We're building a packaging machine that carries its tools past stations on both long sides. I need an oval track conveyor for it: sixteen carriages on a level track, going round without end, with the tools level all the way. It's about four machines a year. Each carriage takes a 3 kg tool, with its centre of mass anywhere inside the bolt pattern. At least 50 carriages a minute must pass any point, and I want 2.2 m of straight travel on each long side. The stations push back, so allow 155 Nm of steady torque at the driven end of the loop.

The bare carriages must sweep no more than 4.1 x 1.15 m, with any adjustment right out, and the whole thing must stay under 250 kg. The drive has to sit inside the loop, because the outside belongs to the stations. You get 400 V three-phase from an inverter sized for a 370 W motor. The tools exist already: six M8 bolts, 105 mm apart in two rows, the rows 280 mm apart across the travel. Their mounting face looks down, 1,530 mm above the machine's bed. The frame also has steelwork at track level and above, and its drawing is still open, so ask for whatever you need from it.

It runs in a dry hall at 10 to 40 °C and gets wiped with damp cloths, never hosed. Our interlocked guards go round it. When the power goes it must hold still, and a jam mustn't damage the drive or the carriages. The controller needs to count carriages. Wear must be taken up without lifting the carriages off.

## Design

**1. What the loop has to carry and pull**

A loaded carriage weighs about 8.7 kg. With its share of the chain, that puts about 90 N on the track. The tool is the awkward part: 3 kg on the inner bolt row hangs 172 mm inside the wheel that carries the weight, so it rolls the carriage with 3 x 9.81 x 0.172 = 5.1 Nm.

**2. A flat oval, towed by a chain that carries nothing**

An over-and-under loop would be narrower, but half of the sixteen tools would hang upside down. The oval lies flat.

Tools could sit straight on a chain. Its side plates are only 13.5 mm apart, middle to middle, so 5.1 Nm would put 375 N across them. The carriages therefore run on their own track, and the chain only pulls.

The chain is a stainless conveyor chain of 88.9 mm pitch with 80 links. Every fifth link tows a carriage, a spacing of 444.5 mm. Two wheels of 21 notches have a pitch circle of 596.5 mm and stand 2,623 mm apart.

**3. Holding a carriage level from one side**

- A 32 x 5 mm rail stands on a 5 mm plate. Four 37 mm rollers grip it and steer.
- One more roller, on a level axle, carries the weight on the plate's inner ledge.
- Rolling could be stopped by more rollers on that ledge. It is 39.5 mm wide, so two 12 mm treads stand at most 27.5 mm apart, and a tool on the inner bolt row would tip the carriage over them. A second rail under the plate, the keel, takes four keeper rollers 48 mm below the guides. The worst tool position then gives about 75 N a keeper.
- The keepers' axles stand upright, so they roll true on the bends.
- Outer guides and all keepers sit on 0.5 mm eccentrics, which set play and level.
- Polyethylene pads skim the track, set 0.5 mm clear of it. They bear on it when a tool sits fore or aft of the load roller. That costs some sliding friction but saves a second load roller.

**4. Letting chain and rail disagree**

On a bend the carriage's middle cuts 6 mm inside the rail, while the link's cuts 3 mm inside the pitch circle. The chain bolts to an acetal block that swivels on a 10 mm tow pin, in a slot with 7.5 mm of float. The chain pulls and the rail steers.

A worn chain rides outward on the wheels, at 2.5 % of stretch by 298 x 0.025 = 7.5 mm. A float of 2.5 mm would be used up at about 0.8 %. On a bend the carriage's back plate stands 43.2 mm from the chain's middle and the block reaches out 33 mm, so 43.2 - 33 - 7.5 = 2.7 mm stay clear.

**5. Wheels that pass between the chain's plates**

The inner plates are 11.7 mm apart, so the wheel is 10 mm thick, with bevelled rims. A roller of the fully worn chain touches its notch's flank at 298.2 + 7.5 - 12.7 x sin 25° = 300.3 mm from the shaft's middle. A 300 mm rim would miss it, so the rims stand at 303 mm. Steel discs would weigh about 21 kg each against 4 kg in acetal. The pair would add 34 kg, which takes the higher of my two mass estimates, 220 kg, past the limit. Six steel sleeves take the bolts' preload and the torque: 163 Nm / 0.05 m / 6 = 540 N each, or 3.6 MPa on the acetal.

Each 35 mm shaft runs from a flange bearing on the bed to one just above the track. The belt pulls 2,800 N at 46 mm above the drive shaft's top bearing, which is 129 Nm. The chain pulls the same way 43 mm below that bearing, with at most 2 x (585 + 45) + 550 = 1,810 N when the hall has cooled, or 78 Nm, and so bends the shaft back. Even if the two added up, the hub's pin hole would see about 70 MPa of bending stress, or 140 MPa with a notch factor of 2. 304 bar stands about 190 MPa for good.

**6. 155 Nm from 370 W**

The wheel turns at 14 rpm and the motor at 1,400. A single 100:1 worm box would have to carry the whole 155 Nm. I split the ratio into a 50:1 worm and a 2:1 toothed belt, so the box sees about half.

- Available: 2.5 Nm x 50 x 0.65 x 2 x 0.96 = 156 Nm.
- Needed: 155 Nm. Running up sixteen loaded carriages should take about 66 Nm, still to be tested.
- A torque limiter in the box slips at 85 Nm, which is 163 Nm at the wheel and 550 N in the chain.
- At slip the belt pulls 85 / 0.0306 = 2,780 N, so each strand is set to 1,400 N to keep the slack side from going loose.

The gearbox stands on a slotted plate. A jack screw draws it back to tension the belt.

**7. Taking up 90 mm of wear under moving rollers**

Moving one wheel out by 90 mm absorbs 180 mm of chain, or 2.5 %. The bend must move with the wheel, which opens gaps in the track. So plate, rail and keel overlap by 55 mm, each lap parting under the middle of a roller's tread. No lap opens more than 45 mm. When the idler's laps reach that, the springs are slackened and the straights shift 45 mm, with the carriages on. For this I ask the frame for 45 mm slots with T-nuts, where slackened screws still hold a straight. With a second row of holes it would be unbolted for the move, and would tip inward under the carriages.

Two jack rods push the bend out through springs of 25 N/mm, 585 N each. A sleeve in each spring leaves a 3 mm gap, which is the setting gauge, and then goes solid. The hall's 30 K moves the bend by 7,112 / 2 x 0.000017 x 30 = 1.8 mm at most, so the gap stays open.

The 585 N are to keep the chain taut. At worst the stations along the strand that leaves the drive wheel take all 520 N of pull; about 20 N for friction and 1.8 x 25 = 45 N for the hall's heat come on top. That uses up all 585 N, and the friction is a guess, so a taut chain isn't shown: friction with the pads bearing must be worked out, and stronger springs chosen. At 220 N that strand would go slack even with the pull spread round the loop (220 - 260 N).

**8. How it is made at four a year**

No tooling pays at this volume.

- Track plates, carriage plates and brackets: laser-cut 304, bent where needed. Tabs locate the rails, keels and carriage plates for welding. The holes for guides and keepers are reamed afterwards.
- Rails and keels: laser-cut strip, rolled for the bends.
- Pins, axles, bushes, sleeves: turned from 303 bar.
- Wheels: routed acetal. Tow blocks: milled acetal. Pads: milled polyethylene, on brackets sawn from 304 angle.
- Wheel shafts: sawn 304 bar with milled keyways. Hubs and the gearbox's output shaft: turned C45, nickel-plated 0.01 mm thick, with bores and seats cut to suit. Take-up springs: coiled from 3.5 mm stainless spring wire.
- Bought: chain, rollers, flange bearings, gearbox, brake motor, belt, pulleys, sensor, fasteners.

**9. Cables**

The carriages have none. The motor has a power socket and an M12 socket for encoder and thermal protector. An inductive sensor under the track counts the tool brackets and has its own M12 socket.

**10. Order of assembly and service**

1. Weld rails, keels and lugs to the track plates. Weld and ream the carriage frames.
2. Slide the straights onto the drive bend, fit the jack rods, slide on the idler bend, and bolt down.
3. Push each carriage on from inside. Close it round rail and keel with its outer guides and keepers.
4. Set in the shafts with their wheels and bearings.
5. Lay in the chain, close it, run up the springs, and bolt it to the tow blocks.
6. Fit the drive and tension the belt.

Play, level and pads are reset on the carriage with hand tools. A carriage comes off the way it went on, once the chain has been opened and moved aside.

**11. Check against the brief**

- Swept area: met. About 3.66 x 1.04 m, and 3.75 m long with the take-up right out, within 4.1 x 1.15 m.
- Straight travel: met, 2.48 m for 2.2 m, with both roller pairs on the straight.
- Level tools: not yet shown. About 0.3° of pitch, which is the pads' 0.5 mm gap over 105 mm, plus 0.1° of roll from 0.1 mm of play over 48 mm. The tyres' give must be added, and the total agreed with you.
- Rate: met, 0.436 m/s / 0.4445 m = 59 a minute for 50.
- Payload inside the bolt pattern: not shown. The 75 N a keeper must be checked against the roller maker's limit, on half a tread at the laps. Roller life is to be tested.
- Mass: estimated at 197 kg. Adding up the groups comes nearer 220 kg, still under 250. To be weighed.
- Torque: to be tested. On paper the motor has 1 Nm to spare. The limiter slips only 5 % above rated torque, so its setting matters. Its tolerance and the box's 0.65 must be confirmed, or the belt geared lower, for which the rate leaves room. The belt's rating, about 105 Nm, must be checked in the maker's table.
- Supply: met for the motor. The brake also needs 230 V, and encoder and sensor 24 V, which I ask of the machine's cabinet.
- Drive inside the loop, tool bolts and face height: met. The gearbox ends 214 mm from the middle line, the chain runs at 301 mm; the holes are 105 and 280 mm apart, the face 1,660 - 16.5 - 113.5 = 1,530 mm above the bed.
- Holding still: met, by a brake that closes without current. At most 155 / 2 / 50 = 1.55 Nm reach it, and it holds 2 Nm.
- Jam: partly missed. The limiter protects the drive, but not against the 14 J in the moving carriages, so a dead stop at full speed can bend a chain wing. A caught tool can also load a guide roller with up to 550 x 0.185 / 0.14 = 730 N. On a fully open lap that bends the rail's 6 mm finger. Each carriage needs a tow that lets go before wing or finger bends. Its force against a station's hardest push, how the finger bears the caught carriage's own 8.7 x 0.436² / 2 = 0.8 J, and how the drive stops before the next carriage runs up, must be worked out.
- Wear: to be tested. The take-up is long enough, if the frame provides a sliding end and the slots. The tow blocks' 7.5 mm of float and the wheels' 303 mm rims suit the full 2.5 % of stretch.
- Damp wiping: met, except at the motor's cowl and the gearbox's hollow shaft. Track, chain, bolts, keys and bearing units are stainless, and so are the carriages' metal parts. Hubs, pulleys and the gearbox's output shaft are nickel-plated; blackened steel and painted iron would have to be kept dry. That still goes for the cowl, which is painted steel, and for the hollow shaft's bare steel rims. Both must be made rustproof: a plastic cowl, plated rims.
- Counting: to be tested. The tool brackets pass 2.5 mm under a sensor of 5 mm range, but it looks at the edge of their flat top, so part of its face sees the slope.
- 10 to 40 °C: not shown. The springs' gap stays open, as heat takes 1.8 mm of its 3 mm, but whether the chain stays taut (see 7) and the acetal wheels' growth against it must be worked out.
- Frame: no answer yet. Besides slots and sliding end, I ask it for seats for track and bearings, and a table for the motor plate.

**12. Not yet fit for a jam**

The tow that lets go, asked for in 11, isn't yet in the model that follows. It holds up the release.

design.py (build123d, millimetres) builds the pieces and their assembly, and ends with product, the parts list, where each made piece names the folder of its shop programs. Its other words: bodies: what moves as one, the first standing still; joins: how the copies of a body hold; joints: a tree, each at 0 in the pose drawn; couples: gears, screws, belts and cables; springs: their two ends; cables: drawn only; order: each copy with the way it comes from, and how far; show: about six seconds of the product at work; stands: false if it is held, hung or bolted down; mounted: what a wall, door or bench holds; part_of: the larger machine; in_place: wound, tied or threaded where it sits; carries: the load of its use; yearly: how many are made in a year; spec: the ratings, loads, sizes and flows of such a product; drives: what moves each axis; tools: tool points with their payload; unit: two parts of one bought reducer or screw. Part 1 of 3:

FILE: design.py
"""Oval track conveyor: sixteen carriages on a flat track, towed by a chain round two notched wheels.

It is a sub-assembly: track, flange units and motor plate are bolted to the frame of the machine that it serves,
and it runs only inside that machine's interlocked guards, for the nips of chain, belt and rollers are open.
"""
import math

from build123d import *


# Chain and layout. Heights count from the carriages' top face, TOP above the tips of the foot screws.
TOP = 1660
PITCH, LINKS, NOTCHES, CARRIAGES = 88.9, 80, 21, 16
LINKS_EACH = LINKS // CARRIAGES
NOTCH_ANGLE = 360 / NOTCHES
PITCH_R = PITCH / 2 / math.sin(math.pi / NOTCHES)
RUN_LINKS = (LINKS - NOTCHES) / 2
SHAFT_X = RUN_LINKS * PITCH / 2
CHAIN_Z = -44
# BS 4116 conveyor chain, 3000 lbf series
LINK_DEPTH, LINK_T, LINK_INSIDE, LINK_PLAY = 18, 1.8, 11.7, 0.15
CHAIN_PIN_D, CHAIN_ROLLER_D = 5.7, 25.4
WING_W, WING_TOP, WING_BOLT_X, WING_BOLT_Z = 50, -10, 12.5, -20

# Track
RAIL_R, RAIL_T, RAIL_H = 412, 5, 32
TRACK_IN, TRACK_OUT, TRACK_T, TRACK_TOP = 370, 490, 5, -40
TRACK_Z = TRACK_TOP - TRACK_T
JOINT_X = 1205
KEEL_H = 22  # a second rail under the plate, for the keeper rollers
KEEL_END_H = 31  # a straight keel is deeper at its ends, which overhang the laps
TAB_L, TAB_H, RAIL_TAB_H, TAB_PLAY = 30, 4, 2, 0.5  # rail and keel share their slots
FIT_PLAY = 0.2  # across a tab or tongue that locates
TAB_PITCH, TAB_COUNT, TAB_ANGLES = 300, 8, (-67.5, -22.5, 22.5, 67.5)
END_RUN = SHAFT_X - JOINT_X
STUD_R, STUD_PITCH, STUD_COUNT, STUD_CORNER, STUD_APEX = 472, 465, 6, 48, (462, 78)
SPACER_D, SPACER_H = 22, 5

# Take-up. The idler's bend and both of its flange units are bolted to one sliding end of the host's frame, which a sprung jack rod
# under each straight pushes out. A tongue in the plate and steps in rail and keel carry the rollers over the gap.
# The laps at both ends of a straight share the travel. Two nuts on each rod's tail stop the idler's laps at half of it; the straights
# are then moved up so far, in slots of the host's frame, which opens the laps at the drive's bend instead.
TAKE_UP = 90  # 2.5 % of the chain: its pin play, its tolerance when new and 2 % of wear
LAP_TRAVEL = TAKE_UP / 2
LAP = LAP_TRAVEL + 10
JOINT_L, JOINT_W, JOINT_T, JOINT_PAST, JOINT_EDGE = 150, 64, 8, 20, 12  # the joint plate lies under the tongue all the way out
JOINT_SCREW_X = JOINT_X - STUD_PITCH * (STUD_COUNT - 1) / 2
JACK_LUG_W, JACK_LUG_H, JACK_LUG_T, JACK_DROP = 22, 30, 8, 19
JACK_R, JACK_SEAT_X, JACK_ANCHOR_X, JACK_L, JACK_TIP = 458, 985, 1280, 400, 20  # M8 rod
SPRING_WIRE, SPRING_D, SPRING_COILS, SPRING_FREE, SPRING_L = 3.5, 20, 12, 83.4, 60  # 25 N/mm: 585 N, so that no strand goes slack
STOP_D, STOP_FLANGE, STOP_GAP = 12, 4, 3

SENSOR_L, SENSOR_W, SENSOR_H, SENSOR_HOLE_X = 40, 12, 26, 10
HOLDER_X, HOLDER_T, HOLDER_R, HOLDER_W, HOLDER_H, HOLDER_EAR, HOLDER_SCREW = 105, 3, 4, 25, 30, (38, 20), (9, 4.5)
HOLDER_Y, SENSOR_HOLE_Z, SENSOR_Z, SENSOR_SOCKET_X = JOINT_EDGE - HOLDER_W, -20, -17.5, 47

# Carriage: x along the travel, y outward from the middle of the rail
CARRIAGE_L, PLATE_T, CORNER_R = 200, 5, 4
BACK_OUT, BACK_T, BACK_H = -56, 12, 81
BACK_IN = BACK_OUT - BACK_T
BACK_TAB_X, TOP_TAB_H = 55, (BACK_T - FIT_PLAY) / 2  # the tabs of top plate and tow lug are welded over and dressed flush
ARCH_W, ARCH_H = 60, 40  # behind the tow block there is no seam, so no bead takes its room
TOP_OUT, WINDOW_W, WINDOW_L, SIGHT_D, SIGHT_AT = 44, 30, 62, 8, (43, 21)
LUG_TIP, LUG_TIP_W, LUG_HEEL = -103, 70, 3
BASE_IN, BASE_BOLT = -150, (78, -137)
BASE_OUT, ARM_W, ARM_ROOT = 30, 48, -48  # two arms reach under the track and carry the keepers
BASE_SCREW = (68, -40)  # M5 from below, for the track covers this pair
ROLLER_D, ROLLER_W, ROLLER_EDGE = 37, 12, 0.8
ROLLER_LIP_D = 20  # the tyre is cast round the bearing's outer ring
BEARING_BORE, BEARING_D, BEARING_W = 8, 22, 7  # 608
JOURNAL_D, SHOULDER_D = 7.98, 11.5
ROLLER_PLAY = 0.05  # a side, as the eccentrics are set
GUIDE_X, GUIDE_Z = 70, -14
GUIDE_Y = (RAIL_T + ROLLER_D) / 2 + ROLLER_PLAY
# The keepers grip the keel 48 below the guide rollers, and so hold the carriage against rolling either way
KEEPER_D, KEEPER_W, KEEPER_Z = 28, 10, -62
KEEPER_Y = (RAIL_T + KEEPER_D) / 2 + ROLLER_PLAY
BUSH_H = -PLATE_T - GUIDE_Z - BEARING_W / 2
BUSH_D, BUSH_COLLAR = 16, 2.5
ECCENTRIC, SHANK_L, SHANK_THREAD = 0.5, 18, 14.5
HEX_FLATS, HEX_DEPTH, HEX_PILOT_D, HEX_PILOT_L = 4, 4.5, 4.1, 6  # a hexagon key turns and holds each eccentric pin from above
SPIGOT_D, SPIGOT_L, KEEPER_BORE, KEEPER_FLAT_L, KEEPER_TAP_L, KEEPER_DRILL_L = 9.98, 4.5, 10, 7, 11.5, 14.5  # of a keeper's axle
PIN_L, PIN_THREAD, PIN_HEAD_H = 30.5, 16, 3
DRIVER_SLOT_W, DRIVER_SLOT_H = 1.5, 2.5  # a driver holds guide pin and tow pin from above, against their nuts
AXLE_D, AXLE_FLATS, AXLE_THREAD_L, AXLE_PITCH, AXLE_NOSE, AXLE_EDGE = 16, 13, 12, 1, 4, 0.5
CLIP_D, CLIP_T, CLIP_GROOVE, AXLE_TIP = 7.6, 0.8, 0.9, 2.5  # DIN 471 8
LOAD_Y, LOAD_Z = -21, TRACK_TOP + ROLLER_D / 2
# The carriage hangs level under its load roller; the pads wipe the track, and bear on it when a load pitches the carriage
PAD_Y, PAD_W, PAD_H, PAD_T, PAD_R, PAD_GAP, PAD_GROOVE = -30, 24, 33, 18, 5, 0.5, 4
PAD_SCREW_Z = (-20, TRACK_TOP + TRACK_Z + 20)
PAD_LEAD = 1.5  # it leads the sole over the laps
ANGLE_T, ANGLE_H, ANGLE_LEG, ANGLE_SCREW_X = 6, 20, 40, 80  # a bracket turns on its screw to set the pad's gap under load
TOW_Y, TOW_PIN_D, TOW_PIN_THREAD, TOW_PIN_RUNOUT = -86, 10, 18, 3
TOW_PIN_L, TOW_PIN_PLAY = BACK_H - 1, 0.4
BLOCK_D, BLOCK_BORE, BLOCK_FLOAT, BLOCK_EDGE = 23, 10.6, 7.5, 3  # the slot lets the chain ride outward on a wheel, by 2.5 % when worn
BLOCK_INSERT_D, BLOCK_INSERT_L = 7, 12  # brass, M6; the wing bears on their ends
WING_Y = LINK_DEPTH / 2 + 1  # from the chain's pitch line
TOW_REACH = round(RAIL_R * math.cos(GUIDE_X / RAIL_R) + TOW_Y - PITCH_R * math.cos(math.pi / NOTCHES), 1)  # link to tow pin, as on a bend
CHAIN_SPREAD = RAIL_R + TOW_Y - TOW_REACH - PITCH_R  # on the straights the carriages hold the chain this much further out
CHAIN_EASE = 1.2  # pitches over which it comes in to a wheel
HAT_Y, HAT_L, HAT_W, HAT_CROWN, HAT_DEPTH, HAT_T, HAT_R, HAT_SLOPE = -53, 230, 305, 196, 25, 2.5, 3, 45
HAT_Z = -BACK_H - PLATE_T
HAT_WINDOW, HAT_WINDOW_Y, HAT_SCREW_ROOM = (110, 80), -40, 20  # a drain under the base plate, and room for the keepers' screws
TOOL_PITCH, TOOL_ROWS = 105, 280

# Wheels and shafts
WHEEL_D, WHEEL_T, NOTCH_R, NOTCH_FLARE, NOTCH_TIP_R = 606, 10, 13.5, 25, 2  # a worn chain's rollers touch the flanks 300.3 out
WHEEL_BEVEL, WHEEL_BEVEL_ANGLE = 3, 30  # on both faces, it leads the rim in between the link plates
HUB_FLANGE_D, HUB_FLANGE_T, HUB_SPIGOT_D, HUB_BOSS_D, HUB_L, HUB_PCD, HUB_BOLTS = 125, 12, 76, 60, 45, 100, 6
HUB_Z = CHAIN_Z - WHEEL_T / 2
HUB_SCREW_Z = -24
SLEEVE_D, SLEEVE_GRIP, SLEEVE_BORE, SLEEVE_EDGE = 15, 0.08, 10.5, 0.3  # steel sleeves take the bolts' preload and drive the wheel
CROSS_PIN_D, FOOT_PIN_L = 6, 45  # one spring pin fixes the hub's height, and the shaft stands on its foot bearing by another
SHAFT_D, SHAFT_FOOT, SHAFT_EDGE, DRIVE_TOP, IDLER_TOP = 35, 7, 0.5, 59, 52
CENTRE_TAP_L, CENTRE_DRILL_L = 20, 26  # M10 in the shaft ends
KEY_W, KEY_H, KEY_SEAT, HUB_KEY_L, BUSH_KEY_L = 10, 8, 5, 40, 32  # DIN 6885
KEY_TOP = SHAFT_D / 2 - KEY_SEAT + KEY_H
KEY_ROOM = 0.3
HUB_KEY_Z = HUB_Z + WHEEL_T - HUB_L / 2
UNIT_D, UNIT_T, UNIT_PCD, UNIT_SPIGOT_D, UNIT_SPIGOT_H, UNIT_BOSS_D, UNIT_H = 135, 11, 110, 90, 8, 84, 26  # UCFC207
INSERT_D, INSERT_W, INSERT_Z, INSERT_RING_D, INSERT_RING = 72, 20, 11, 48, (-6.5, 36.4)
UNIT_STEP_H, UNIT_RIM_D, INSERT_SCREW_Z = 23.5, 68, 31
FOOT_Z, DRIVE_UNIT_Z, IDLER_UNIT_Z, HOST_T = 16.5, 10, 40, 8  # the host's plate lies between a top unit and its washers
HUB_PIN_Z, FOOT_PIN_Z = HUB_Z + HUB_SCREW_Z, FOOT_Z - TOP + INSERT_RING[1] + CROSS_PIN_D / 2

# Belt stage: 8MGT high-torque profile (Poly Chain type), which at 21 wide is rated about 105 Nm on 24 teeth at 28 rpm
BELT_PITCH, BELT_TEETH, BELT_W, BELT_T, BELT_CORD = 8, 140, 21, 2.6, 0.7
SMALL_TEETH, LARGE_TEETH, SMALL_FLANGE_D, LARGE_FLANGE_D, PULLEY_W, PULLEY_FLANGE = 24, 48, 66, 127, 28, 2.5
SMALL_R, LARGE_R = (teeth * BELT_PITCH / 2 / math.pi - BELT_CORD for teeth in (SMALL_TEETH, LARGE_TEETH))
BELT_CENTRES, BELT_ANGLE = 414.9, 20
PULLEY_Z = DRIVE_TOP - PULLEY_W / 2
TAPER_D, TAPER_L, TAPER_GRIP = (53.5, 57), 25.4, 0.04  # 1610 bush, wedged tight on the shaft

# Worm gearbox, size 063: origin on the output axis, level with the worm
GEAR_Z, GEAR_RATIO, GEAR_MODULE, WORM_Y = -30, 50, 2, -63
CASE_HALF, CASE_FRONT, CASE_H, CASE_RIM, CASE_STEP, CASE_BOSS_D = 72, -102, 103, 17, 5, 110
CASE_PCD, CASE_BOLTS, CASE_TAP_L, CASE_SPIGOT_D, CASE_FEET = 95, 8, 14, 80, (100, 85)
PLUG_D, PLUG_L, PLUG_BOSS_D, FILLER_AT, LEVEL_AT = 10, 7, 26, (54, 52), (38, 14)
CAVITY_R, CAVITY_H, QUILL_D, QUILL_L = 53, 54, 40, 112
MOTOR_X, BELL_T, BELL_PCD = 95, 7, 85  # IEC 71 B14 face
OUTPUT_D, OUTPUT_COLLAR_D, OUTPUT_FOOT = 25, 32, -54
OUTPUT_SEAT = PULLEY_Z - PULLEY_W / 2 - GEAR_Z
OUTPUT_KEY_W, OUTPUT_KEY_H, OUTPUT_KEY_SEAT, QUILL_KEY_L, PULLEY_KEY_L = 8, 7, 4, 70, 25  # DIN 6885
OUTPUT_KEY_TOP = OUTPUT_D / 2 - OUTPUT_KEY_SEAT + OUTPUT_KEY_H
END_WASHER_D, END_WASHER_T = 36, 4
WORM_CLIP_D, WORM_CLIP_T, WORM_CLIP_GROOVE = 55, 2, 2.15  # a circlip DIN 472 52 behind each bearing takes the worm's thrust
WORM_CLIP_W, WORM_CLIP_GAP, WORM_CLIP_LUG, WORM_CLIP_EYE, WORM_CLIP_EYE_AT = 4.7, 12, 6, 2.5, (8.5, 22.5)
WORM_CLIP_PLAY = 0.2  # between bearing and circlip
# Torque limiter: a disc spring clamps the worm wheel between the quill's flange and a pressure plate, in oil
SLIP_TORQUE, SLIP_D, SLIP_BORE, SLIP_PLATE_T, WORM_WHEEL_W = 85, 90, 46, 5, 18  # Nm, then mm
DISC_T, DISC_H, SLIP_NUT_D, SLIP_NUT_H = 3.5, 4.5, 62, 7  # DIN 2093 B 90, 6 high when free

# Motor plate: it slides 15 toward the wheel to let the belt on, and a jack screw draws it back. The jack's line meets
# the belt's between the two screws, so the plate doesn't slew; its lug lies on its side, for a short lever.
BED_T, BED_HALF, BED_END, BED_NOTCH = 8, 60, 138, (72, -20)
BED_SCREW_X, BED_IN, BED_OUT, BED_JACK_X = 90, 15, 5, 125
BED_SCREWS = ((BED_SCREW_X, 5), (BED_SCREW_X, 40))
BED_JACK = (BED_JACK_X, round(BED_SCREW_X * math.tan(math.radians(BELT_ANGLE))), -BED_T - JACK_LUG_W / 2)

# Brake motor, IEC 71 B14: z from the flange toward the fan, x toward the terminal box
MOTOR_FLATS, MOTOR_CORNER, MOTOR_TUBE_D, MOTOR_L = 120, 29, 106, 252
FINS_Z, FIN_PITCH, FIN_T = (28, 145), 9, 3
STATOR_D, STATOR_BORE, STATOR_Z, AIR_GAP = 98, 58, (50, 112), 0.3
MOTOR_BEARING_Z, SHIELD_END, BRAKE_Z, ENCODER_Z, FAN_Z = (4, 147), 163, 170, 203, 218
BOX_X, BOX_W, BOX_Z, BOX_WALL, LID_H = (60, 98), 84, (44, 143), 3, 14
BOX_MID = sum(BOX_Z) / 2
BLANK_D, BLANK_AT = 20, (74, 70)  # the terminal box's spare cable entry
TIE_R, TIE_LUG_D, TIE_LUG_Z = 55, 12, 16  # the front shield's four lugs for the tie bolts
SOCKET_X, POWER_SOCKET_Z, SIGNAL_SOCKET_Z = 82, 70, 118

CLEAR = {3: 3.4, 4: 4.5, 5: 5.5, 6: 6.6, 8: 9, 10: 11, 12: 14}
COARSE = {3: 0.5, 4: 0.7, 5: 0.8, 6: 1, 8: 1.25, 10: 1.5, 12: 1.75}
STANDING = (Align.CENTER, Align.CENTER, Align.MIN)
HANGING = (Align.CENTER, Align.CENTER, Align.MAX)
SIDES = (-1, 1)


def both(x, y):
    return [(-x, y), (x, y)]


def turned(*profile):
    """A solid of revolution about z from (radius, z) corners."""
    with BuildPart(mode=Mode.PRIVATE) as part:
        with BuildSketch(Plane.XZ):
            Polygon(*profile, align=None)
        revolve(axis=Axis.Z)
    return part.part


def ring(outside, bore, z0, z1, edge=0):
    r, b = outside / 2, bore / 2
    if not edge:
        return turned((b, z0), (r, z0), (r, z1), (b, z1))
    return turned((b + edge, z0), (r - edge, z0), (r, z0 + edge), (r, z1 - edge), (r - edge, z1), (b + edge, z1), (b, z1 - edge), (b, z0 + edge))


def blind_thread(d, tapped, drilled):
    """What drill and tap take out below z = 0."""
    core = (d - COARSE[d]) / 2
    return turned((0, 0), (d / 2, 0), (d / 2, -tapped), (core, -tapped), (core, -drilled), (0, -drilled))


# ---------------------------------------------------------------- track

STRAIGHT_STUDS = [((k - (STUD_COUNT - 1) / 2) * STUD_PITCH, STUD_R) for k in range(STUD_COUNT)]
END_STUDS = [(x, side * STUD_R) for x in (JOINT_SCREW_X - END_RUN, STUD_CORNER) for side in SIDES] + [(STUD_APEX[0], k * STUD_APEX[1]) for k in (-1, 0, 1)]
TONGUE_W, RAIL_STEP, KEEL_STEP = -2 * LOAD_Y, GUIDE_Z - TRACK_TOP, TRACK_Z - KEEPER_Z  # the laps part under the middle of each roller's tread


def make_straight_plate():
    with BuildPart() as part:
        with BuildSketch():
            with Locations((0, (TRACK_IN + TRACK_OUT) / 2)):
                Rectangle(2 * JOINT_X, TRACK_OUT - TRACK_IN)
            with Locations((0, RAIL_R)), GridLocations(TAB_PITCH, 0, TAB_COUNT, 1):
                Rectangle(TAB_L + TAB_PLAY, RAIL_T + FIT_PLAY, mode=Mode.SUBTRACT)
            with Locations(*STRAIGHT_STUDS):
                Circle(CLEAR[10] / 2, mode=Mode.SUBTRACT)
            with Locations(*both(JOINT_X, RAIL_R)):
                Rectangle(2 * LAP, TONGUE_W + FIT_PLAY, mode=Mode.SUBTRACT)
        extrude(amount=TRACK_T)
    return part.part


def make_end_plate():
    with BuildPart() as part:
        with BuildSketch() as outline:
            with Locations((-SHAFT_X, 0)):
                SlotCenterToCenter(2 * SHAFT_X, 2 * TRACK_OUT)
                SlotCenterToCenter(2 * SHAFT_X, 2 * TRACK_IN, mode=Mode.SUBTRACT)
            split(bisect_by=Plane.YZ.offset(-END_RUN))
            with Locations((-END_RUN / 2, 0)), GridLocations(0, 2 * RAIL_R, 1, 2):
                Rectangle(TAB_L + TAB_PLAY, RAIL_T + FIT_PLAY, mode=Mode.SUBTRACT)
            with Locations(*END_STUDS):
                Circle(CLEAR[10] / 2, mode=Mode.SUBTRACT)
            with Locations((-END_RUN - LAP / 2, 0)), GridLocations(0, 2 * RAIL_R, 1, 2):
                Rectangle(LAP, TONGUE_W)
            chamfer(outline.vertices().group_by(Axis.X)[0], 1)
        extrude(amount=TRACK_T)
        slot_arc = math.degrees((TAB_L + 3 * TAB_PLAY) / RAIL_R)
        with BuildSketch(*[Plane.XZ.rotated((0, 0, angle - slot_arc / 2)) for angle in TAB_ANGLES]):
            with Locations((RAIL_R, TRACK_T / 2)):
                Rectangle(RAIL_T + FIT_PLAY, TRACK_T)
        revolve(axis=Axis.Z, revolution_arc=slot_arc, mode=Mode.SUBTRACT)
    return part.part


def straight_strip(height, step, end_height=None):
    with BuildPart() as part:
        with BuildSketch(Plane.XZ):
            Rectangle(2 * JOINT_X, height, align=(Align.CENTER, Align.MIN))
            if end_height:
                with Locations(*both(JOINT_X - LAP, height)):
                    Trapezoid(2 * LAP, end_height - height, 45, align=(Align.CENTER, Align.MIN))
            with Locations((0, -RAIL_TAB_H / 2)), GridLocations(TAB_PITCH, 0, TAB_COUNT, 1):
                Rectangle(TAB_L, RAIL_TAB_H)
            with Locations(*both(JOINT_X, 0)):
                Rectangle(2 * LAP, 2 * step, mode=Mode.SUBTRACT)
        extrude(amount=RAIL_T / 2, both=True)
    return part.part


def end_strip(height, step):
    with BuildPart() as part:
        with BuildSketch(Plane.XZ.rotated((0, 0, -90))):
            with Locations((RAIL_R, height / 2)):
                Rectangle(RAIL_T, height)
        revolve(axis=Axis.Z, revolution_arc=180)
        with Locations((-END_RUN / 2, 0)), GridLocations(0, 2 * RAIL_R, 1, 2):
            Box(END_RUN, RAIL_T, height, align=STANDING)
            Box(TAB_L, RAIL_T, RAIL_TAB_H, align=HANGING)
        with Locations((-END_RUN - LAP / 2, 0)), GridLocations(0, 2 * RAIL_R, 1, 2):
            Box(LAP, RAIL_T, step - TAB_PLAY, align=STANDING)
        tab_arc = math.degrees(TAB_L / RAIL_R)
        with BuildSketch(*[Plane.XZ.rotated((0, 0, angle - tab_arc / 2)) for angle in TAB_ANGLES]):
            with Locations((RAIL_R, -RAIL_TAB_H / 2)):
                Rectangle(RAIL_T, RAIL_TAB_H)
        revolve(axis=Axis.Z, revolution_arc=tab_arc)
    return part.part


def make_straight_rail():
    return straight_strip(RAIL_H, RAIL_STEP)


def make_straight_keel():
    return straight_strip(KEEL_H, KEEL_STEP, KEEL_END_H)


def make_end_rail():
    return end_strip(RAIL_H, RAIL_STEP)


def make_end_keel():
    return end_strip(KEEL_H, KEEL_STEP)


JOINT_TAPS = [(HOLDER_X + x, y) for x, y in both(*HOLDER_SCREW)]


def make_joint_plate():
    """x runs from the joint in under the straight, y outward from the line of the track screws; turned over, it fits the other end."""
    with BuildPart() as part:
        with BuildSketch():
            with Locations((-JOINT_PAST, JOINT_EDGE)):
                RectangleRounded(JOINT_L, JOINT_W, CORNER_R, align=(Align.MIN, Align.MAX))
        extrude(amount=JOINT_T / 2, both=True)
        for places, d in (([(JOINT_SCREW_X, 0)], CLEAR[10]), (JOINT_TAPS, 5)):
            with Locations(*places):
                Hole(d / 2)
    return part.part


def make_jack_lug():
    """z along the jack's screw; the edge at +y is welded under a track plate, or the one at +x under the motor plate."""
    with BuildPart() as part:
        with BuildSketch() as outline:
            with Locations((0, JACK_DROP)):
                Rectangle(JACK_LUG_W, JACK_LUG_H, align=(Align.CENTER, Align.MAX))
            fillet(outline.vertices().group_by(Axis.Y)[0], 2 * CORNER_R)
        extrude(amount=JACK_LUG_T)
        Hole(CLEAR[8] / 2)
    return part.part


def make_take_up_spring():
    return ring(SPRING_D, SPRING_D - 2 * SPRING_WIRE, 0, SPRING_L)


STOP_L = SPRING_L - STOP_GAP


def make_spring_stop():
    with BuildPart() as part:
        Cylinder(STOP_D / 2, STOP_L, align=STANDING)
        chamfer(part.edges().sort_by(Axis.Z)[-1], 0.3)
        Cylinder(SPRING_D / 2, STOP_FLANGE, align=HANGING)
        Hole(CLEAR[8] / 2)
    return part.part


def make_track_spacer():
    with BuildPart() as part:
        Cylinder(SPACER_D / 2, SPACER_H, align=STANDING)
        chamfer(part.edges().filter_by(GeomType.CIRCLE), 0.5)
        Hole(CLEAR[10] / 2)
    return part.part


def angle_section(foot, leg, thickness, radius):
    """A right-angled bend with its heel at the origin, the foot along x and the leg along y."""
    with BuildSketch(mode=Mode.PRIVATE) as section:
        Polygon((0, 0), (foot, 0), (foot, thickness), (thickness, thickness), (thickness, leg), (0, leg), align=None)
        fillet(section.vertices().sort_by_distance((thickness, thickness, 0))[0], radius)
        fillet(section.vertices().sort_by_distance((0, 0, 0))[0], radius + thickness)
    return section.sketch


def make_sensor_bracket():
    with BuildPart() as part:
        with BuildSketch(Plane((0, HOLDER_Y, 0), x_dir=(0, 1, 0), z_dir=(-1, 0, 0))):
            add(angle_section(HOLDER_W, HOLDER_H, HOLDER_T, HOLDER_R))
        extrude(amount=SENSOR_L / 2, both=True)
        with Locations((SENSOR_L / 2, HOLDER_Y, -HOLDER_H)):
            Box(HOLDER_EAR[0], HOLDER_T, HOLDER_EAR[1], align=Align.MIN)
        with Locations(*both(*HOLDER_SCREW)):
            Hole(CLEAR[5] / 2)
        with Locations(Plane.XZ), Locations(*both(SENSOR_HOLE_X, SENSOR_HOLE_Z)):
            Hole(3 / 2)
        with Locations(Plane.XZ), Locations((SENSOR_SOCKET_X, SENSOR_HOLE_Z)):
            Hole(12 / 2)  # M12 x 1
    return part.part


def make_sensor():
    with BuildPart() as part:
        Box(SENSOR_L, SENSOR_W, SENSOR_H)
        fillet(part.edges().filter_by(Axis.Y), 1.5)
        with Locations(Plane.XZ), Locations(*both(SENSOR_HOLE_X, SENSOR_HOLE_Z - SENSOR_Z)):
            Hole(CLEAR[3] / 2)
    return part.part


# ---------------------------------------------------------------- carriage

def roller_pair(y):
    """Two rollers so far from the rail's middle, spaced so that they have the same play on the straights and on the bends."""
    return both(GUIDE_X + round(y * GUIDE_X / RAIL_R / 2, 1), y)


def eccentric_seats(rollers):
    """Each eccentric points to its own end of the carriage, so that turning it moves the roller across the rail."""
    return [(x - math.copysign(ECCENTRIC, x), y) for x, y in rollers]


INNER_GUIDES, OUTER_GUIDES, KEEPERS = roller_pair(-GUIDE_Y), roller_pair(GUIDE_Y), roller_pair(-KEEPER_Y) + roller_pair(KEEPER_Y)
GUIDE_SEATS, KEEPER_SEATS = eccentric_seats(OUTER_GUIDES), eccentric_seats(KEEPERS)
ANGLE_HOLES = [hole for z in PAD_SCREW_Z for hole in both(ANGLE_SCREW_X, z)]
BASE_HOLES, BASE_TAPS = both(*BASE_BOLT), both(*BASE_SCREW)
TOOL_HOLES = [(k * TOOL_PITCH, side * TOOL_ROWS / 2) for side in SIDES for k in (-1, 0, 1)]


def make_back_plate():
    with BuildPart() as part:
        with BuildSketch(Plane.XZ):
            Rectangle(CARRIAGE_L, BACK_H, align=(Align.CENTER, Align.MAX))
            with Locations(*both(BACK_TAB_X, -BACK_H - TAB_H / 2)):
                Rectangle(TAB_L, TAB_H)
            with Locations(*both(BACK_TAB_X, 0)):
                Rectangle(TAB_L + FIT_PLAY, 2 * PLATE_T, mode=Mode.SUBTRACT)
            with Locations((0, -BACK_H)):
                RectangleRounded(ARCH_W, 2 * ARCH_H, BACK_T / 2, mode=Mode.SUBTRACT)
        extrude(amount=BACK_T)
        for places, d in (([(0, LOAD_Z)], 10), (ANGLE_HOLES, CLEAR[6])):
            with Locations(Plane.XZ), Locations(*places):
                Hole(d / 2)
    return part.part


def make_top_plate():
    with BuildPart() as part:
        with BuildSketch() as outline:
            with Locations((0, (BACK_OUT + TOP_OUT) / 2)):
                Rectangle(CARRIAGE_L, TOP_OUT - BACK_OUT)
            fillet(outline.vertices().group_by(Axis.Y)[-1], CORNER_R)
            with Locations(*both(BACK_TAB_X, BACK_OUT - TOP_TAB_H / 2)):
                Rectangle(TAB_L, TOP_TAB_H)
            SlotOverall(WINDOW_L, WINDOW_W, rotation=90, mode=Mode.SUBTRACT)
        extrude(amount=-PLATE_T)
        for places, d in ((both(*SIGHT_AT), SIGHT_D), (INNER_GUIDES + GUIDE_SEATS, BEARING_BORE)):
            with Locations(*places):
                Hole(d / 2)
    return part.part


def make_tow_lug():
    with BuildPart() as part:
        with BuildSketch():
            half = [(LUG_TIP_W / 2, LUG_TIP - TOW_Y), (CARRIAGE_L / 2, BACK_IN - LUG_HEEL - TOW_Y), (CARRIAGE_L / 2, BACK_IN - TOW_Y)]
            Polygon(*half, *[(-x, y) for x, y in reversed(half)], align=None)
            with Locations(*both(BACK_TAB_X, BACK_IN - TOW_Y + TOP_TAB_H / 2)):
                Rectangle(TAB_L, TOP_TAB_H)
        extrude(amount=-PLATE_T)
        Hole((8 + TOW_PIN_PLAY) / 2)
    return part.part


def make_base_plate():
    with BuildPart() as part:
        with BuildSketch() as outline:
            with Locations((0, (BASE_IN + BASE_OUT) / 2)):
                Rectangle(CARRIAGE_L, BASE_OUT - BASE_IN)
            with Locations((0, BASE_OUT)):
                Rectangle(CARRIAGE_L - 2 * ARM_W, 2 * (BASE_OUT - ARM_ROOT), mode=Mode.SUBTRACT)
            fillet(outline.vertices(), CORNER_R)
            with Locations(*both(BACK_TAB_X, BACK_OUT - BACK_T / 2)):
                Rectangle(TAB_L + TAB_PLAY, BACK_T + TAB_PLAY, mode=Mode.SUBTRACT)
        extrude(amount=-PLATE_T)
        for places, d in ((BASE_HOLES, CLEAR[8]), (BASE_TAPS, 5), (KEEPER_SEATS, KEEPER_BORE), ([(0, TOW_Y)], TOW_PIN_D + TOW_PIN_PLAY)):
            with Locations(*places):
                Hole(d / 2)
    return part.part


def crown_openings():
    with BuildSketch(mode=Mode.PRIVATE) as openings:
        with Locations((0, HAT_WINDOW_Y)):
            RectangleRounded(*HAT_WINDOW, 2 * CORNER_R)
        with Locations(*both(GUIDE_X - ECCENTRIC, -HAT_Y)):
            SlotCenterToCenter(2 * KEEPER_Y, HAT_SCREW_ROOM, rotation=90)
    return openings.sketch


def make_tool_bracket():
    root = HAT_CROWN / 2 + HAT_DEPTH / math.tan(math.radians(HAT_SLOPE))
    setback = HAT_T * math.tan(math.radians(HAT_SLOPE / 2))
    upper = [(0, 0), (HAT_CROWN / 2, 0), (root, -HAT_DEPTH), (HAT_W / 2, -HAT_DEPTH)]
    lower = [(0, -HAT_T), (HAT_CROWN / 2 - setback, -HAT_T), (root - setback, -HAT_DEPTH - HAT_T), (HAT_W / 2, -HAT_DEPTH - HAT_T)]
    with BuildPart() as part:
        with BuildSketch(Plane.YZ) as section:
            Polygon(*lower, *reversed(upper), align=None)
            for corner, radius in ((upper[1], HAT_R + HAT_T), (lower[1], HAT_R), (upper[2], HAT_R), (lower[2], HAT_R + HAT_T)):
                fillet(section.vertices().sort_by_distance((*corner, 0))[0], radius)
        extrude(amount=HAT_L / 2, both=True)
        fillet(part.edges().filter_by(Axis.Z).group_by(Axis.Y)[-1], CORNER_R)
        mirror(about=Plane.XZ)
        with Locations(*TOOL_HOLES, *[(x, y - HAT_Y) for x, y in BASE_HOLES]):
            Hole(CLEAR[8] / 2)
        with Locations(*[(x, y - HAT_Y) for x, y in BASE_TAPS]):
            Hole(CLEAR[5] / 2)
        extrude(crown_openings(), amount=-HAT_T, mode=Mode.SUBTRACT)
    return part.part


def make_pad_bracket():
    with BuildPart() as part:
        with BuildSketch():
            Rectangle(ANGLE_LEG, ANGLE_T, align=Align.MIN)
            Rectangle(ANGLE_T, ANGLE_LEG, align=Align.MIN)
        extrude(amount=ANGLE_H / 2, both=True)
        with Locations(Plane.XZ.shift_origin((CARRIAGE_L / 2 - ANGLE_SCREW_X, 0, 0)), Plane.YZ.shift_origin((0, PAD_Y - BACK_OUT, 0))):
            Hole(6 / 2)
    return part.part


PAD_SOLE = TRACK_TOP + PAD_GAP - PAD_SCREW_Z[0]


def make_wiper_pad():
    """z along its screw; the groove straddles the pad bracket, and the sole at -y wipes the track."""
    with BuildPart() as part:
        with BuildSketch(Plane.XY.offset(-PAD_GROOVE)) as outline:
            with Locations((0, PAD_SOLE + PAD_H / 2)):
                Rectangle(PAD_W, PAD_H)
            fillet(outline.vertices().group_by(Axis.Y)[-1], PAD_R)
        extrude(amount=PAD_T)
        chamfer(part.edges().filter_by(Axis.X).group_by(Axis.Y)[0], PAD_LEAD)
        Box(PAD_W, ANGLE_H + TAB_PLAY, PAD_GROOVE, align=HANGING, mode=Mode.SUBTRACT)
        Hole(CLEAR[6] / 2)
    return part.part


def tyre(d, width):
    with BuildPart() as part:
        Cylinder(d / 2, width)
        chamfer(part.edges().filter_by(GeomType.CIRCLE), ROLLER_EDGE)
        Hole(ROLLER_LIP_D / 2)
        Cylinder(BEARING_D / 2, BEARING_W, mode=Mode.SUBTRACT)
    return part.part


def make_roller():
    return tyre(ROLLER_D, ROLLER_W)


def make_keeper_roller():
    return tyre(KEEPER_D, KEEPER_W)


def make_guide_pin():
    with BuildPart() as part:
        Cylinder(JOURNAL_D / 2, PIN_L, align=STANDING)
        chamfer(part.edges().sort_by(Axis.Z)[-1], 0.8)
        Cylinder(SHOULDER_D / 2, PIN_HEAD_H, align=HANGING)
        with Locations((0, 0, PIN_L)):
            Box(SHOULDER_D, DRIVER_SLOT_W, DRIVER_SLOT_H, align=HANGING, mode=Mode.SUBTRACT)
    return part.part


def make_plain_bush():
    with BuildPart() as part:
        Cylinder(BUSH_D / 2, BUSH_COLLAR, align=HANGING)
        Cylinder(SHOULDER_D / 2, BUSH_H, align=HANGING)
        Hole(BEARING_BORE / 2)
        chamfer(part.edges().group_by(Axis.Z)[0], 0.3)
    return part.part


def journal(length):
    """A shoulder so long, and beyond it a roller's journal with its circlip groove."""
    with BuildPart(mode=Mode.PRIVATE) as part:
        Cylinder(SHOULDER_D / 2, length, align=STANDING)
        Cylinder(JOURNAL_D / 2, length + BEARING_W + AXLE_TIP, align=STANDING)
        chamfer(part.edges().sort_by(Axis.Z)[-1], AXLE_EDGE)
        add(ring(AXLE_D, CLIP_D, length + BEARING_W, length + BEARING_W + CLIP_GROOVE), mode=Mode.SUBTRACT)
    return part.part


def make_eccentric_pin():
    """M8 shank with a hexagon socket, collar, and off their axis the journal."""
    with BuildPart() as part:
        Cylinder(JOURNAL_D / 2, SHANK_L, align=HANGING)
        chamfer(part.edges().sort_by(Axis.Z)[0], AXLE_EDGE)
        Cylinder(BUSH_D / 2, BUSH_COLLAR, align=STANDING)
        with Locations((ECCENTRIC, 0)):
            add(journal(BUSH_H))
        with BuildSketch(Plane.XY.offset(-SHANK_L)):
            RegularPolygon(HEX_FLATS / 2, 6, major_radius=False)
        extrude(amount=HEX_DEPTH, mode=Mode.SUBTRACT)
        with Locations((0, 0, -SHANK_L)):
            Cylinder(HEX_PILOT_D / 2, HEX_PILOT_L, align=STANDING, mode=Mode.SUBTRACT)
    return part.part


RELIEF_D, RELIEF_W, AXLE_FLAT_L = 8.4, 1.5, 12
LOAD_AXLE_L, KEEPER_AXLE_L = LOAD_Y - BEARING_W / 2 - BACK_OUT, KEEPER_Z - BEARING_W / 2 + BACK_H


def axle(length, flat_length):
    """Body with spanner flats, and journal."""
    with BuildPart(mode=Mode.PRIVATE) as part:
        Cylinder(AXLE_D / 2, length - AXLE_NOSE, align=STANDING)
        add(journal(length))
        with Locations((0, 0, length - AXLE_NOSE)), GridLocations(AXLE_FLATS + 2, 0, 2, 1):
            Box(2, AXLE_D, flat_length, align=HANGING, mode=Mode.SUBTRACT)
    return part.part


def make_load_axle():
    """Its M10 x 1 stud is screwed into the back plate."""
    with BuildPart() as part:
        add(axle(LOAD_AXLE_L, AXLE_FLAT_L))
        Cylinder(10 / 2, AXLE_THREAD_L, align=HANGING)
        chamfer(part.edges().sort_by(Axis.Z)[0], AXLE_EDGE)
        add(ring(10, RELIEF_D, -RELIEF_W, 0), mode=Mode.SUBTRACT)
    return part.part


def make_keeper_axle():
    """It stands in the base plate by an eccentric spigot; a spanner under the keel turns it, and a screw from below draws it tight."""
    with BuildPart() as part:
        add(axle(KEEPER_AXLE_L, KEEPER_FLAT_L))
        with Locations((-ECCENTRIC, 0, -SPIGOT_L)):
            Cylinder(SPIGOT_D / 2, SPIGOT_L, align=STANDING)
            chamfer(part.edges().sort_by(Axis.Z)[0], AXLE_EDGE)
            add(blind_thread(6, KEEPER_TAP_L, KEEPER_DRILL_L), rotation=(180, 0, 0), mode=Mode.SUBTRACT)
    return part.part


def make_tow_pin():
    with BuildPart() as part:
        Cylinder(TOW_PIN_D / 2, TOW_PIN_L, align=HANGING)
        Cylinder(8 / 2, TOW_PIN_THREAD, align=STANDING)
        chamfer(part.edges().sort_by(Axis.Z)[-1], 0.8)
        chamfer(part.edges().sort_by(Axis.Z)[0], 0.5)
        with Locations((0, 0, TOW_PIN_THREAD)):
            Box(TOW_PIN_D, DRIVER_SLOT_W, DRIVER_SLOT_H, align=HANGING, mode=Mode.SUBTRACT)
    return part.part


BLOCK_H = BACK_H + WING_TOP
BLOCK_SLOT_Y, BLOCK_BOLT_Z = TOW_REACH - WING_Y - BLOCK_FLOAT / 2, BACK_H + WING_BOLT_Z


def make_tow_block():
    """It stands on the base plate and swivels on the tow pin; the chain's wing is bolted to its face y = 0."""
    with BuildPart() as part:
        with BuildSketch() as outline:
            Rectangle(WING_W, BLOCK_D, align=(Align.CENTER, Align.MIN))
            chamfer(outline.vertices().group_by(Axis.Y)[-1], BLOCK_EDGE)
            with Locations((0, BLOCK_SLOT_Y)):
                SlotCenterToCenter(BLOCK_FLOAT, BLOCK_BORE, rotation=90, mode=Mode.SUBTRACT)
        extrude(amount=BLOCK_H)
        with Locations(Plane.XZ), Locations(*both(WING_BOLT_X, BLOCK_BOLT_Z)):
            Hole(BLOCK_INSERT_D / 2)
    return part.part


# ---------------------------------------------------------------- chain, wheels and shafts

def link(outer, wing):
    inside = LINK_INSIDE + 2 * (LINK_T + LINK_PLAY) * outer
    top = inside / 2 + LINK_T
    with BuildPart() as part:
        with BuildSketch(Plane.XY.offset(inside / 2), Plane.XY.offset(-top)):
            SlotCenterToCenter(PITCH, LINK_DEPTH)
        extrude(amount=LINK_T)
        with GridLocations(PITCH, 0, 2, 1):
            if outer:
                Cylinder(CHAIN_PIN_D / 2, 2 * top + 2)
            else:
                Cylinder(CHAIN_ROLLER_D / 2, inside)
                Hole(CHAIN_PIN_D / 2 + LINK_PLAY)
        if wing:
            with BuildSketch(Plane((0, WING_Y, inside / 2), x_dir=(0, -1, 0), z_dir=(-1, 0, 0))):
                add(angle_section(WING_Y, WING_TOP - CHAIN_Z - inside / 2, LINK_T, LINK_T))
            extrude(amount=WING_W / 2, both=True)
            with Locations(Plane.XZ), Locations(*both(WING_BOLT_X, WING_BOLT_Z - CHAIN_Z)):
                Hole(CLEAR[6] / 2)
    return part.part


def make_notched_wheel():
    flare = math.radians(NOTCH_FLARE)
    seat = (-NOTCH_R * math.sin(flare), NOTCH_R * math.cos(flare))
    mouth = (seat[0] + 2 * NOTCH_R * math.cos(flare), seat[1] + 2 * NOTCH_R * math.sin(flare))
    with BuildPart() as part:
        with BuildSketch() as outline:
            Circle(WHEEL_D / 2)
            with PolarLocations(PITCH_R, NOTCHES):
                Circle(NOTCH_R, mode=Mode.SUBTRACT)
                Polygon((seat[0], -seat[1]), (mouth[0], -mouth[1]), mouth, seat, align=None, mode=Mode.SUBTRACT)
            fillet([v for v in outline.vertices() if math.hypot(v.X, v.Y) > PITCH_R], NOTCH_TIP_R)
        extrude(amount=WHEEL_T)
        rim, run = WHEEL_D / 2, WHEEL_BEVEL / math.tan(math.radians(WHEEL_BEVEL_ANGLE))
        for face, inward in ((0, 1), (WHEEL_T, -1)):
            add(turned((rim - run, face), (rim + run, face), (rim + run, face + 2 * inward * WHEEL_BEVEL)), mode=Mode.SUBTRACT)
        Hole(HUB_SPIGOT_D / 2)
        with PolarLocations(HUB_PCD / 2, HUB_BOLTS, start_angle=30):
            Hole(SLEEVE_D / 2)
    return part.part


def make_wheel_sleeve():
    with BuildPart() as part:
        Cylinder((SLEEVE_D + SLEEVE_GRIP) / 2, WHEEL_T, align=STANDING)
        chamfer(part.edges().filter_by(GeomType.CIRCLE), SLEEVE_EDGE)
        Hole(SLEEVE_BORE / 2)
    return part.part


HUB_BORE, HUB_PILOT_D = SHAFT_D + 0.02, HUB_SPIGOT_D - 0.2
HUB_HOLES = [tuple(place.position)[:2] for place in PolarLocations(HUB_PCD / 2, HUB_BOLTS, start_angle=30)]


def make_hub():
    with BuildPart() as part:
        Cylinder(HUB_PILOT_D / 2, WHEEL_T, align=STANDING)
        Cylinder(HUB_FLANGE_D / 2, HUB_FLANGE_T, align=HANGING)
        Cylinder(HUB_BOSS_D / 2, HUB_L - WHEEL_T, align=HANGING)
        Hole(HUB_BORE / 2)
        rims = part.edges().filter_by(GeomType.CIRCLE)
        chamfer([*rims.group_by(Axis.Z)[0], *rims.group_by(Axis.Z)[-1], *rims.group_by(SortBy.RADIUS)[-1]], 1)
        with Locations(*HUB_HOLES):
            Hole(10 / 2)
        Box(KEY_TOP + KEY_ROOM, KEY_W, 2 * HUB_L, align=(Align.MIN, Align.CENTER, Align.CENTER), mode=Mode.SUBTRACT)
        with Locations(Plane.YZ.shift_origin((0, 0, HUB_SCREW_Z))):
            Cylinder(8 / 2, HUB_BOSS_D, align=STANDING, mode=Mode.SUBTRACT)
        with Locations(Plane.XZ), Locations((0, HUB_SCREW_Z)):
            Hole(CROSS_PIN_D / 2)
    return part.part


DRIVE_KEYS = ((HUB_KEY_Z, HUB_KEY_L), (DRIVE_TOP - 2 - BUSH_KEY_L / 2, BUSH_KEY_L))  # middle, length
IDLER_KEYS = DRIVE_KEYS[:1]


def wheel_shaft(top, keys):
    with BuildPart() as part:
        with Locations((0, 0, top)):
            Cylinder(SHAFT_D / 2, TOP + top - SHAFT_FOOT, align=HANGING)
            chamfer(part.edges().filter_by(GeomType.CIRCLE), SHAFT_EDGE)
            add(blind_thread(10, CENTRE_TAP_L, CENTRE_DRILL_L), mode=Mode.SUBTRACT)
        with BuildSketch(Plane.YZ.offset(SHAFT_D / 2 - KEY_SEAT)):
            for z, length in keys:
                with Locations((0, z)):
                    SlotOverall(length, KEY_W, rotation=90)
        extrude(amount=KEY_H, mode=Mode.SUBTRACT)
        with Locations(Plane.XZ), Locations((0, HUB_PIN_Z), (0, FOOT_PIN_Z)):
            Hole(CROSS_PIN_D / 2)
    return part.part


def make_drive_shaft():
    return wheel_shaft(DRIVE_TOP, DRIVE_KEYS)


def make_idler_shaft():
    return wheel_shaft(IDLER_TOP, IDLER_KEYS)


OUTPUT_FIT_D, OUTPUT_TOP = OUTPUT_D - 0.02, OUTPUT_SEAT + PULLEY_W
OUTPUT_KEYS = ((0, QUILL_KEY_L), (OUTPUT_TOP - (PULLEY_KEY_L - OUTPUT_KEY_W) / 2, PULLEY_KEY_L + OUTPUT_KEY_W))  # the upper keyway runs out at the end


def make_output_shaft():
    with BuildPart() as part:
        with Locations((0, 0, OUTPUT_FOOT)):
            Cylinder(OUTPUT_FIT_D / 2, OUTPUT_TOP - OUTPUT_FOOT, align=STANDING)
        chamfer(part.edges().filter_by(GeomType.CIRCLE), 1)
        with Locations(Pos(0, 0, OUTPUT_TOP), Pos(0, 0, OUTPUT_FOOT) * Rot(180, 0, 0)):
            add(blind_thread(10, CENTRE_TAP_L, CENTRE_DRILL_L), mode=Mode.SUBTRACT)
        with Locations((0, 0, QUILL_L / 2)):
            Cylinder(OUTPUT_COLLAR_D / 2, OUTPUT_SEAT - QUILL_L / 2, align=STANDING)
        with BuildSketch(Plane.YZ.offset(OUTPUT_D / 2 - OUTPUT_KEY_SEAT)):
            for z, length in OUTPUT_KEYS:
                with Locations((0, z)):
                    SlotOverall(length, OUTPUT_KEY_W, rotation=90)
        extrude(amount=OUTPUT_KEY_H, mode=Mode.SUBTRACT)
    return part.part


def make_end_washer():
    with BuildPart() as part:
        Cylinder(END_WASHER_D / 2, END_WASHER_T, align=STANDING)
        chamfer(part.edges().filter_by(GeomType.CIRCLE), 0.5)
        Hole(CLEAR[10] / 2)
    return part.part


CASE_HOLES = [tuple(place.position)[:2] for place in PolarLocations(CASE_PCD / 2, CASE_BOLTS)]


def make_motor_plate():
    """It lies on the host's table. The belt presses its front end down, and the two screws in its slots hold the other."""
    with BuildPart() as part:
        with BuildSketch() as outline:
            Polygon((-BED_HALF, -BED_HALF), (BED_NOTCH[0], -BED_HALF), BED_NOTCH, (BED_END, BED_NOTCH[1]), (BED_END, BED_HALF), (-BED_HALF, BED_HALF), align=None)
            fillet(outline.vertices(), CORNER_R)
            with Locations(*BED_SCREWS), Locations(((BED_IN - BED_OUT) / 2, 0)):
                SlotCenterToCenter(BED_IN + BED_OUT, CLEAR[10], mode=Mode.SUBTRACT)
        extrude(amount=-BED_T)
        Hole((CASE_SPIGOT_D + TAB_PLAY) / 2)
        with Locations(*CASE_HOLES):
            Hole(CLEAR[8] / 2)
    return part.part


# ---------------------------------------------------------------- bought: flange units and belt stage

def make_unit_housing():
    with BuildPart() as part:
        Cylinder(UNIT_D / 2, UNIT_T, align=STANDING)
        fillet(part.edges().sort_by(Axis.Z)[-1], 3)
        for d, height, radius in ((UNIT_BOSS_D, UNIT_STEP_H, 3), (UNIT_RIM_D, UNIT_H, 1.5)):
            Cylinder(d / 2, height, align=STANDING)
            fillet(part.edges().sort_by(Axis.Z)[-1], radius)
        Cylinder(UNIT_SPIGOT_D / 2, UNIT_SPIGOT_H, align=HANGING)
        Hole(INSERT_RING_D / 2 + 2)
        with PolarLocations(UNIT_PCD / 2, 4, start_angle=45):
            Hole(CLEAR[12] / 2)
        with Locations((0, 0, INSERT_Z)):
            Cylinder(INSERT_D / 2, INSERT_W, mode=Mode.SUBTRACT)
        with Locations(Plane.YZ.offset(UNIT_BOSS_D / 2 - 1)), Locations((0, 17)):  # grease nipple
            add(turned((0, 0), (4, 0), (4, 5), (2, 5), (2, 8), (3, 9), (2, 12), (0, 12)))
    return part.part


INSERT_SCREWS = (90, 210)


def make_insert_ring():
    with BuildPart() as part:
        add(ring(INSERT_RING_D, SHAFT_D, *INSERT_RING, 0.8))
        with Locations(*[Plane.YZ.rotated((0, 0, angle)) for angle in INSERT_SCREWS]), Locations((0, INSERT_SCREW_Z)):
            Cylinder(8 / 2, INSERT_RING_D, align=STANDING, mode=Mode.SUBTRACT)
    return part.part


def pulley(teeth, radius, flange_d):
    with BuildPart(mode=Mode.PRIVATE) as part:
        with BuildSketch():
            Circle(radius)
            with PolarLocations(radius - 1, teeth):
                Circle(2.6, mode=Mode.SUBTRACT)
        extrude(amount=PULLEY_W / 2, both=True)
        with Locations(*[(0, 0, side * (PULLEY_W - PULLEY_FLANGE) / 2) for side in SIDES]):
            Cylinder(flange_d / 2, PULLEY_FLANGE)
    return part.part


TAPER_HOLES = [Vector(TAPER_D[0] / 2, 0).rotate(Axis.Z, angle) for angle in (-90, 90, 150)]  # two for its screws, one to draw it out


def make_large_pulley():
    with BuildPart() as part:
        add(pulley(LARGE_TEETH, LARGE_R, LARGE_FLANGE_D))
        Hole(TAPER_D[0] / 2)
        with Locations((0, 0, PULLEY_W / 2)):
            Cone(TAPER_D[0] / 2, TAPER_D[1] / 2, TAPER_L, align=HANGING, mode=Mode.SUBTRACT)
        with Locations((0, 0, PULLEY_W / 2)), Locations(*TAPER_HOLES):
            Hole(10 / 2, 18)
    return part.part

def make_taper_bush():
    with BuildPart() as part:
        with Locations((0, 0, PULLEY_W / 2)):
            Cone(TAPER_D[0] / 2, TAPER_D[1] / 2, TAPER_L, align=HANGING)
        Hole((SHAFT_D - TAPER_GRIP) / 2)
        Box(KEY_TOP + KEY_ROOM, KEY_W, PULLEY_W, align=(Align.MIN, Align.CENTER, Align.CENTER), mode=Mode.SUBTRACT)
        Box(TAPER_D[1], 2, PULLEY_W, align=(Align.MAX, Align.CENTER, Align.CENTER), mode=Mode.SUBTRACT)
        with Locations((0, 0, PULLEY_W / 2)), Locations(*TAPER_HOLES):
            Hole(10 / 2, 16)
    return part.part


def make_small_pulley():
    with BuildPart() as part:
        add(pulley(SMALL_TEETH, SMALL_R, SMALL_FLANGE_D))
        Hole(OUTPUT_D / 2)
        Box(OUTPUT_KEY_TOP + KEY_ROOM, OUTPUT_KEY_W, PULLEY_W, align=(Align.MIN, Align.CENTER, Align.CENTER), mode=Mode.SUBTRACT)
        with Locations(Plane.YZ):
            Cylinder(6 / 2, SMALL_FLANGE_D, align=STANDING, mode=Mode.SUBTRACT)
    return part.part


def make_belt():
    """The belt's back, on the tips of the pulleys' teeth."""
    lean = math.asin((LARGE_R - SMALL_R) / BELT_CENTRES)
    with BuildPart() as part:
        for grow, mode in ((BELT_T, Mode.ADD), (0.05, Mode.SUBTRACT)):
            wheels = ((0, LARGE_R + grow), (BELT_CENTRES, SMALL_R + grow))
            a, b = [(x + r * math.sin(lean), r * math.cos(lean)) for x, r in wheels]
            with BuildSketch():
                with BuildLine():
                    ThreePointArc(a, (-LARGE_R - grow, 0), (a[0], -a[1]))
                    Line((a[0], -a[1]), (b[0], -b[1]))
                    ThreePointArc((b[0], -b[1]), (BELT_CENTRES + SMALL_R + grow, 0), b)
                    Line(b, a)
                make_face()
            extrude(amount=BELT_W / 2, both=True, mode=mode)
    return part.part


# ---------------------------------------------------------------- bought: worm gearbox

WORM_PLANE = Plane((0, WORM_Y, 0), x_dir=(0, 1, 0), z_dir=(1, 0, 0))
BELL_BOLTS = PolarLocations(BELL_PCD / 2, 4, start_angle=45).locations
OIL_PLUGS = [Pos(*FILLER_AT, CASE_H / 2), Plane.XZ.offset(-CASE_FRONT - CASE_STEP).location * Pos(*LEVEL_AT)]
WORM_WHEEL_R = GEAR_MODULE * GEAR_RATIO / 2
WORM_R = -WORM_Y - WORM_WHEEL_R
QUILL_BEARING, QUILL_SEAL = (68, QUILL_D, 15), (60, QUILL_D, 8)  # 6008 and lip seal
WORM_BEARING, WORM_SEAL = (52, 25, 15), (52, 25, 7)  # 6205 and lip seal
WORM_SEAL_X = CASE_HALF - WORM_SEAL[2]
WORM_CLIP_X = WORM_SEAL_X - WORM_CLIP_T
WORM_BEARING_X = WORM_CLIP_X - WORM_CLIP_PLAY - WORM_BEARING[2]


def side_boss():
    """The round face on each side of the gearbox, with its spigot, tapped holes, bearing seat and seal seat."""
    with BuildPart(mode=Mode.PRIVATE) as part:
        add(ring(2 * CAVITY_R, QUILL_SEAL[0], CAVITY_H / 2, CASE_H / 2 - CASE_STEP))
        add(ring(CASE_BOSS_D, QUILL_SEAL[0], CASE_H / 2 - CASE_STEP, CASE_H / 2))
        add(ring(CASE_SPIGOT_D, QUILL_SEAL[0], CASE_H / 2, CASE_H / 2 + 3))
        with Locations((0, 0, CAVITY_H / 2)):
            Cylinder(QUILL_BEARING[0] / 2, QUILL_BEARING[2], align=STANDING, mode=Mode.SUBTRACT)
        with Locations((0, 0, CASE_H / 2)), Locations(*CASE_HOLES):
            Hole(8 / 2, CASE_TAP_L)
    return part.part


def make_gear_housing():
    middle, depth = (CASE_HALF + CASE_FRONT) / 2, CASE_HALF - CASE_FRONT
    with BuildPart() as part:
        with BuildSketch(Plane.XY.offset(CASE_H / 2 - CASE_RIM)):
            with Locations((0, middle)):
                RectangleRounded(2 * CASE_HALF, depth, 8)
        extrude(amount=CASE_RIM)
        with BuildSketch(Plane.XY.offset(CASE_H / 2)):  # pockets between rim, ribs and cooling fins
            with Locations((0, middle)):
                RectangleRounded(2 * CASE_HALF - 16, depth - 16, 4)
            for angle in (45, 135):
                Rectangle(4 * CASE_HALF, 5, rotation=angle, mode=Mode.SUBTRACT)
            with Locations((0, CASE_FRONT)), GridLocations(16, 0, 5, 1):
                Rectangle(3, -CASE_FRONT, mode=Mode.SUBTRACT)
            with Locations(*both(*FILLER_AT)):
                Circle(PLUG_BOSS_D / 2, mode=Mode.SUBTRACT)
            Circle(CASE_BOSS_D / 2)
        extrude(amount=-CASE_STEP, mode=Mode.SUBTRACT)
        with BuildSketch():
            with Locations((0, middle)):
                RectangleRounded(2 * (CASE_HALF - CASE_STEP), depth - 2 * CASE_STEP, 5)
        extrude(amount=CASE_H / 2 - CASE_RIM)
        with Locations(Plane.XZ.offset(-CASE_FRONT), Plane.XZ.offset(-CASE_HALF), Plane.YZ.offset(-CASE_HALF)), Locations(*both(CASE_FEET[0] / 2, CASE_FEET[1] / 2)):
            Hole(CLEAR[8] / 2, 10)
            with Locations((0, 0, -15)):  # room for the nut
                Box(18, 16, 14, mode=Mode.SUBTRACT)
        mirror(about=Plane.XY)
        with Locations(WORM_PLANE):  # motor bell, end boss and the worm's bore
            add(turned((0, 60), (33, 60), (33, CASE_HALF), (46, CASE_HALF), (52.5, 83), (52.5, MOTOR_X), (0, MOTOR_X)))
            Cylinder(32, 2 * CASE_HALF)
            add(turned((0, -CASE_HALF), (26, -CASE_HALF), (26, -WORM_BEARING_X), (21, -WORM_BEARING_X), (21, WORM_BEARING_X), (26, WORM_BEARING_X), (26, 88), (35, 91), (35, MOTOR_X), (0, MOTOR_X)), mode=Mode.SUBTRACT)
            for x in (-WORM_SEAL_X, WORM_SEAL_X - WORM_CLIP_GROOVE):
                add(ring(WORM_CLIP_D, WORM_BEARING[1], x, x + WORM_CLIP_GROOVE), mode=Mode.SUBTRACT)
        with Locations(WORM_PLANE.offset(MOTOR_X - BELL_T)), Locations(*BELL_BOLTS):
            Cylinder(CLEAR[6] / 2, BELL_T, align=STANDING, mode=Mode.SUBTRACT)
            with Locations((11, 0)):  # spanner room
                Box(44, 26, 21, align=HANGING, mode=Mode.SUBTRACT)
        Hole(CAVITY_R)
        with BuildSketch():  # oil room
            with Locations((0, 15)):
                RectangleRounded(122, 92, 10)
        extrude(amount=CAVITY_H / 2, both=True, mode=Mode.SUBTRACT)
        add(side_boss(), rotation=(180, 0, 0))
        with Locations(*OIL_PLUGS):
            Cylinder(PLUG_D / 2, PLUG_L, align=HANGING, mode=Mode.SUBTRACT)
    return part.part


def screw_plug(d, length):
    with BuildPart() as part:
        Cylinder(d / 2 + 2, 3, align=STANDING)
        chamfer(part.edges().sort_by(Axis.Z)[-1], 0.5)
        Cylinder(d / 2, length, align=HANGING)
        with BuildSketch(Plane.XY.offset(3)):
            RegularPolygon(d / 4, 6, major_radius=False)
        extrude(amount=-4, mode=Mode.SUBTRACT)
    return part.part


def make_worm_wheel():
    face = WORM_WHEEL_W
    twist = math.degrees(face / 2 * GEAR_MODULE / (2 * WORM_R) / WORM_WHEEL_R)
    flank = ((WORM_WHEEL_R - 2.6, 1.75), (WORM_WHEEL_R + GEAR_MODULE, 0.35))  # radius, half thickness
    tooth = [(r, -t) for r, t in flank] + list(reversed(flank))
    corners = [Vector(corner).rotate(Axis.Z, 360 * k / GEAR_RATIO - 90) for k in range(GEAR_RATIO) for corner in tooth]
    with BuildPart() as part:
        for side in SIDES:
            with BuildSketch(Plane.XY.offset(side * face / 2)):
                Polygon(*corners, rotation=side * twist, align=None)
        loft(ruled=True)
        Hole(SLIP_BORE / 2)
    return part.part
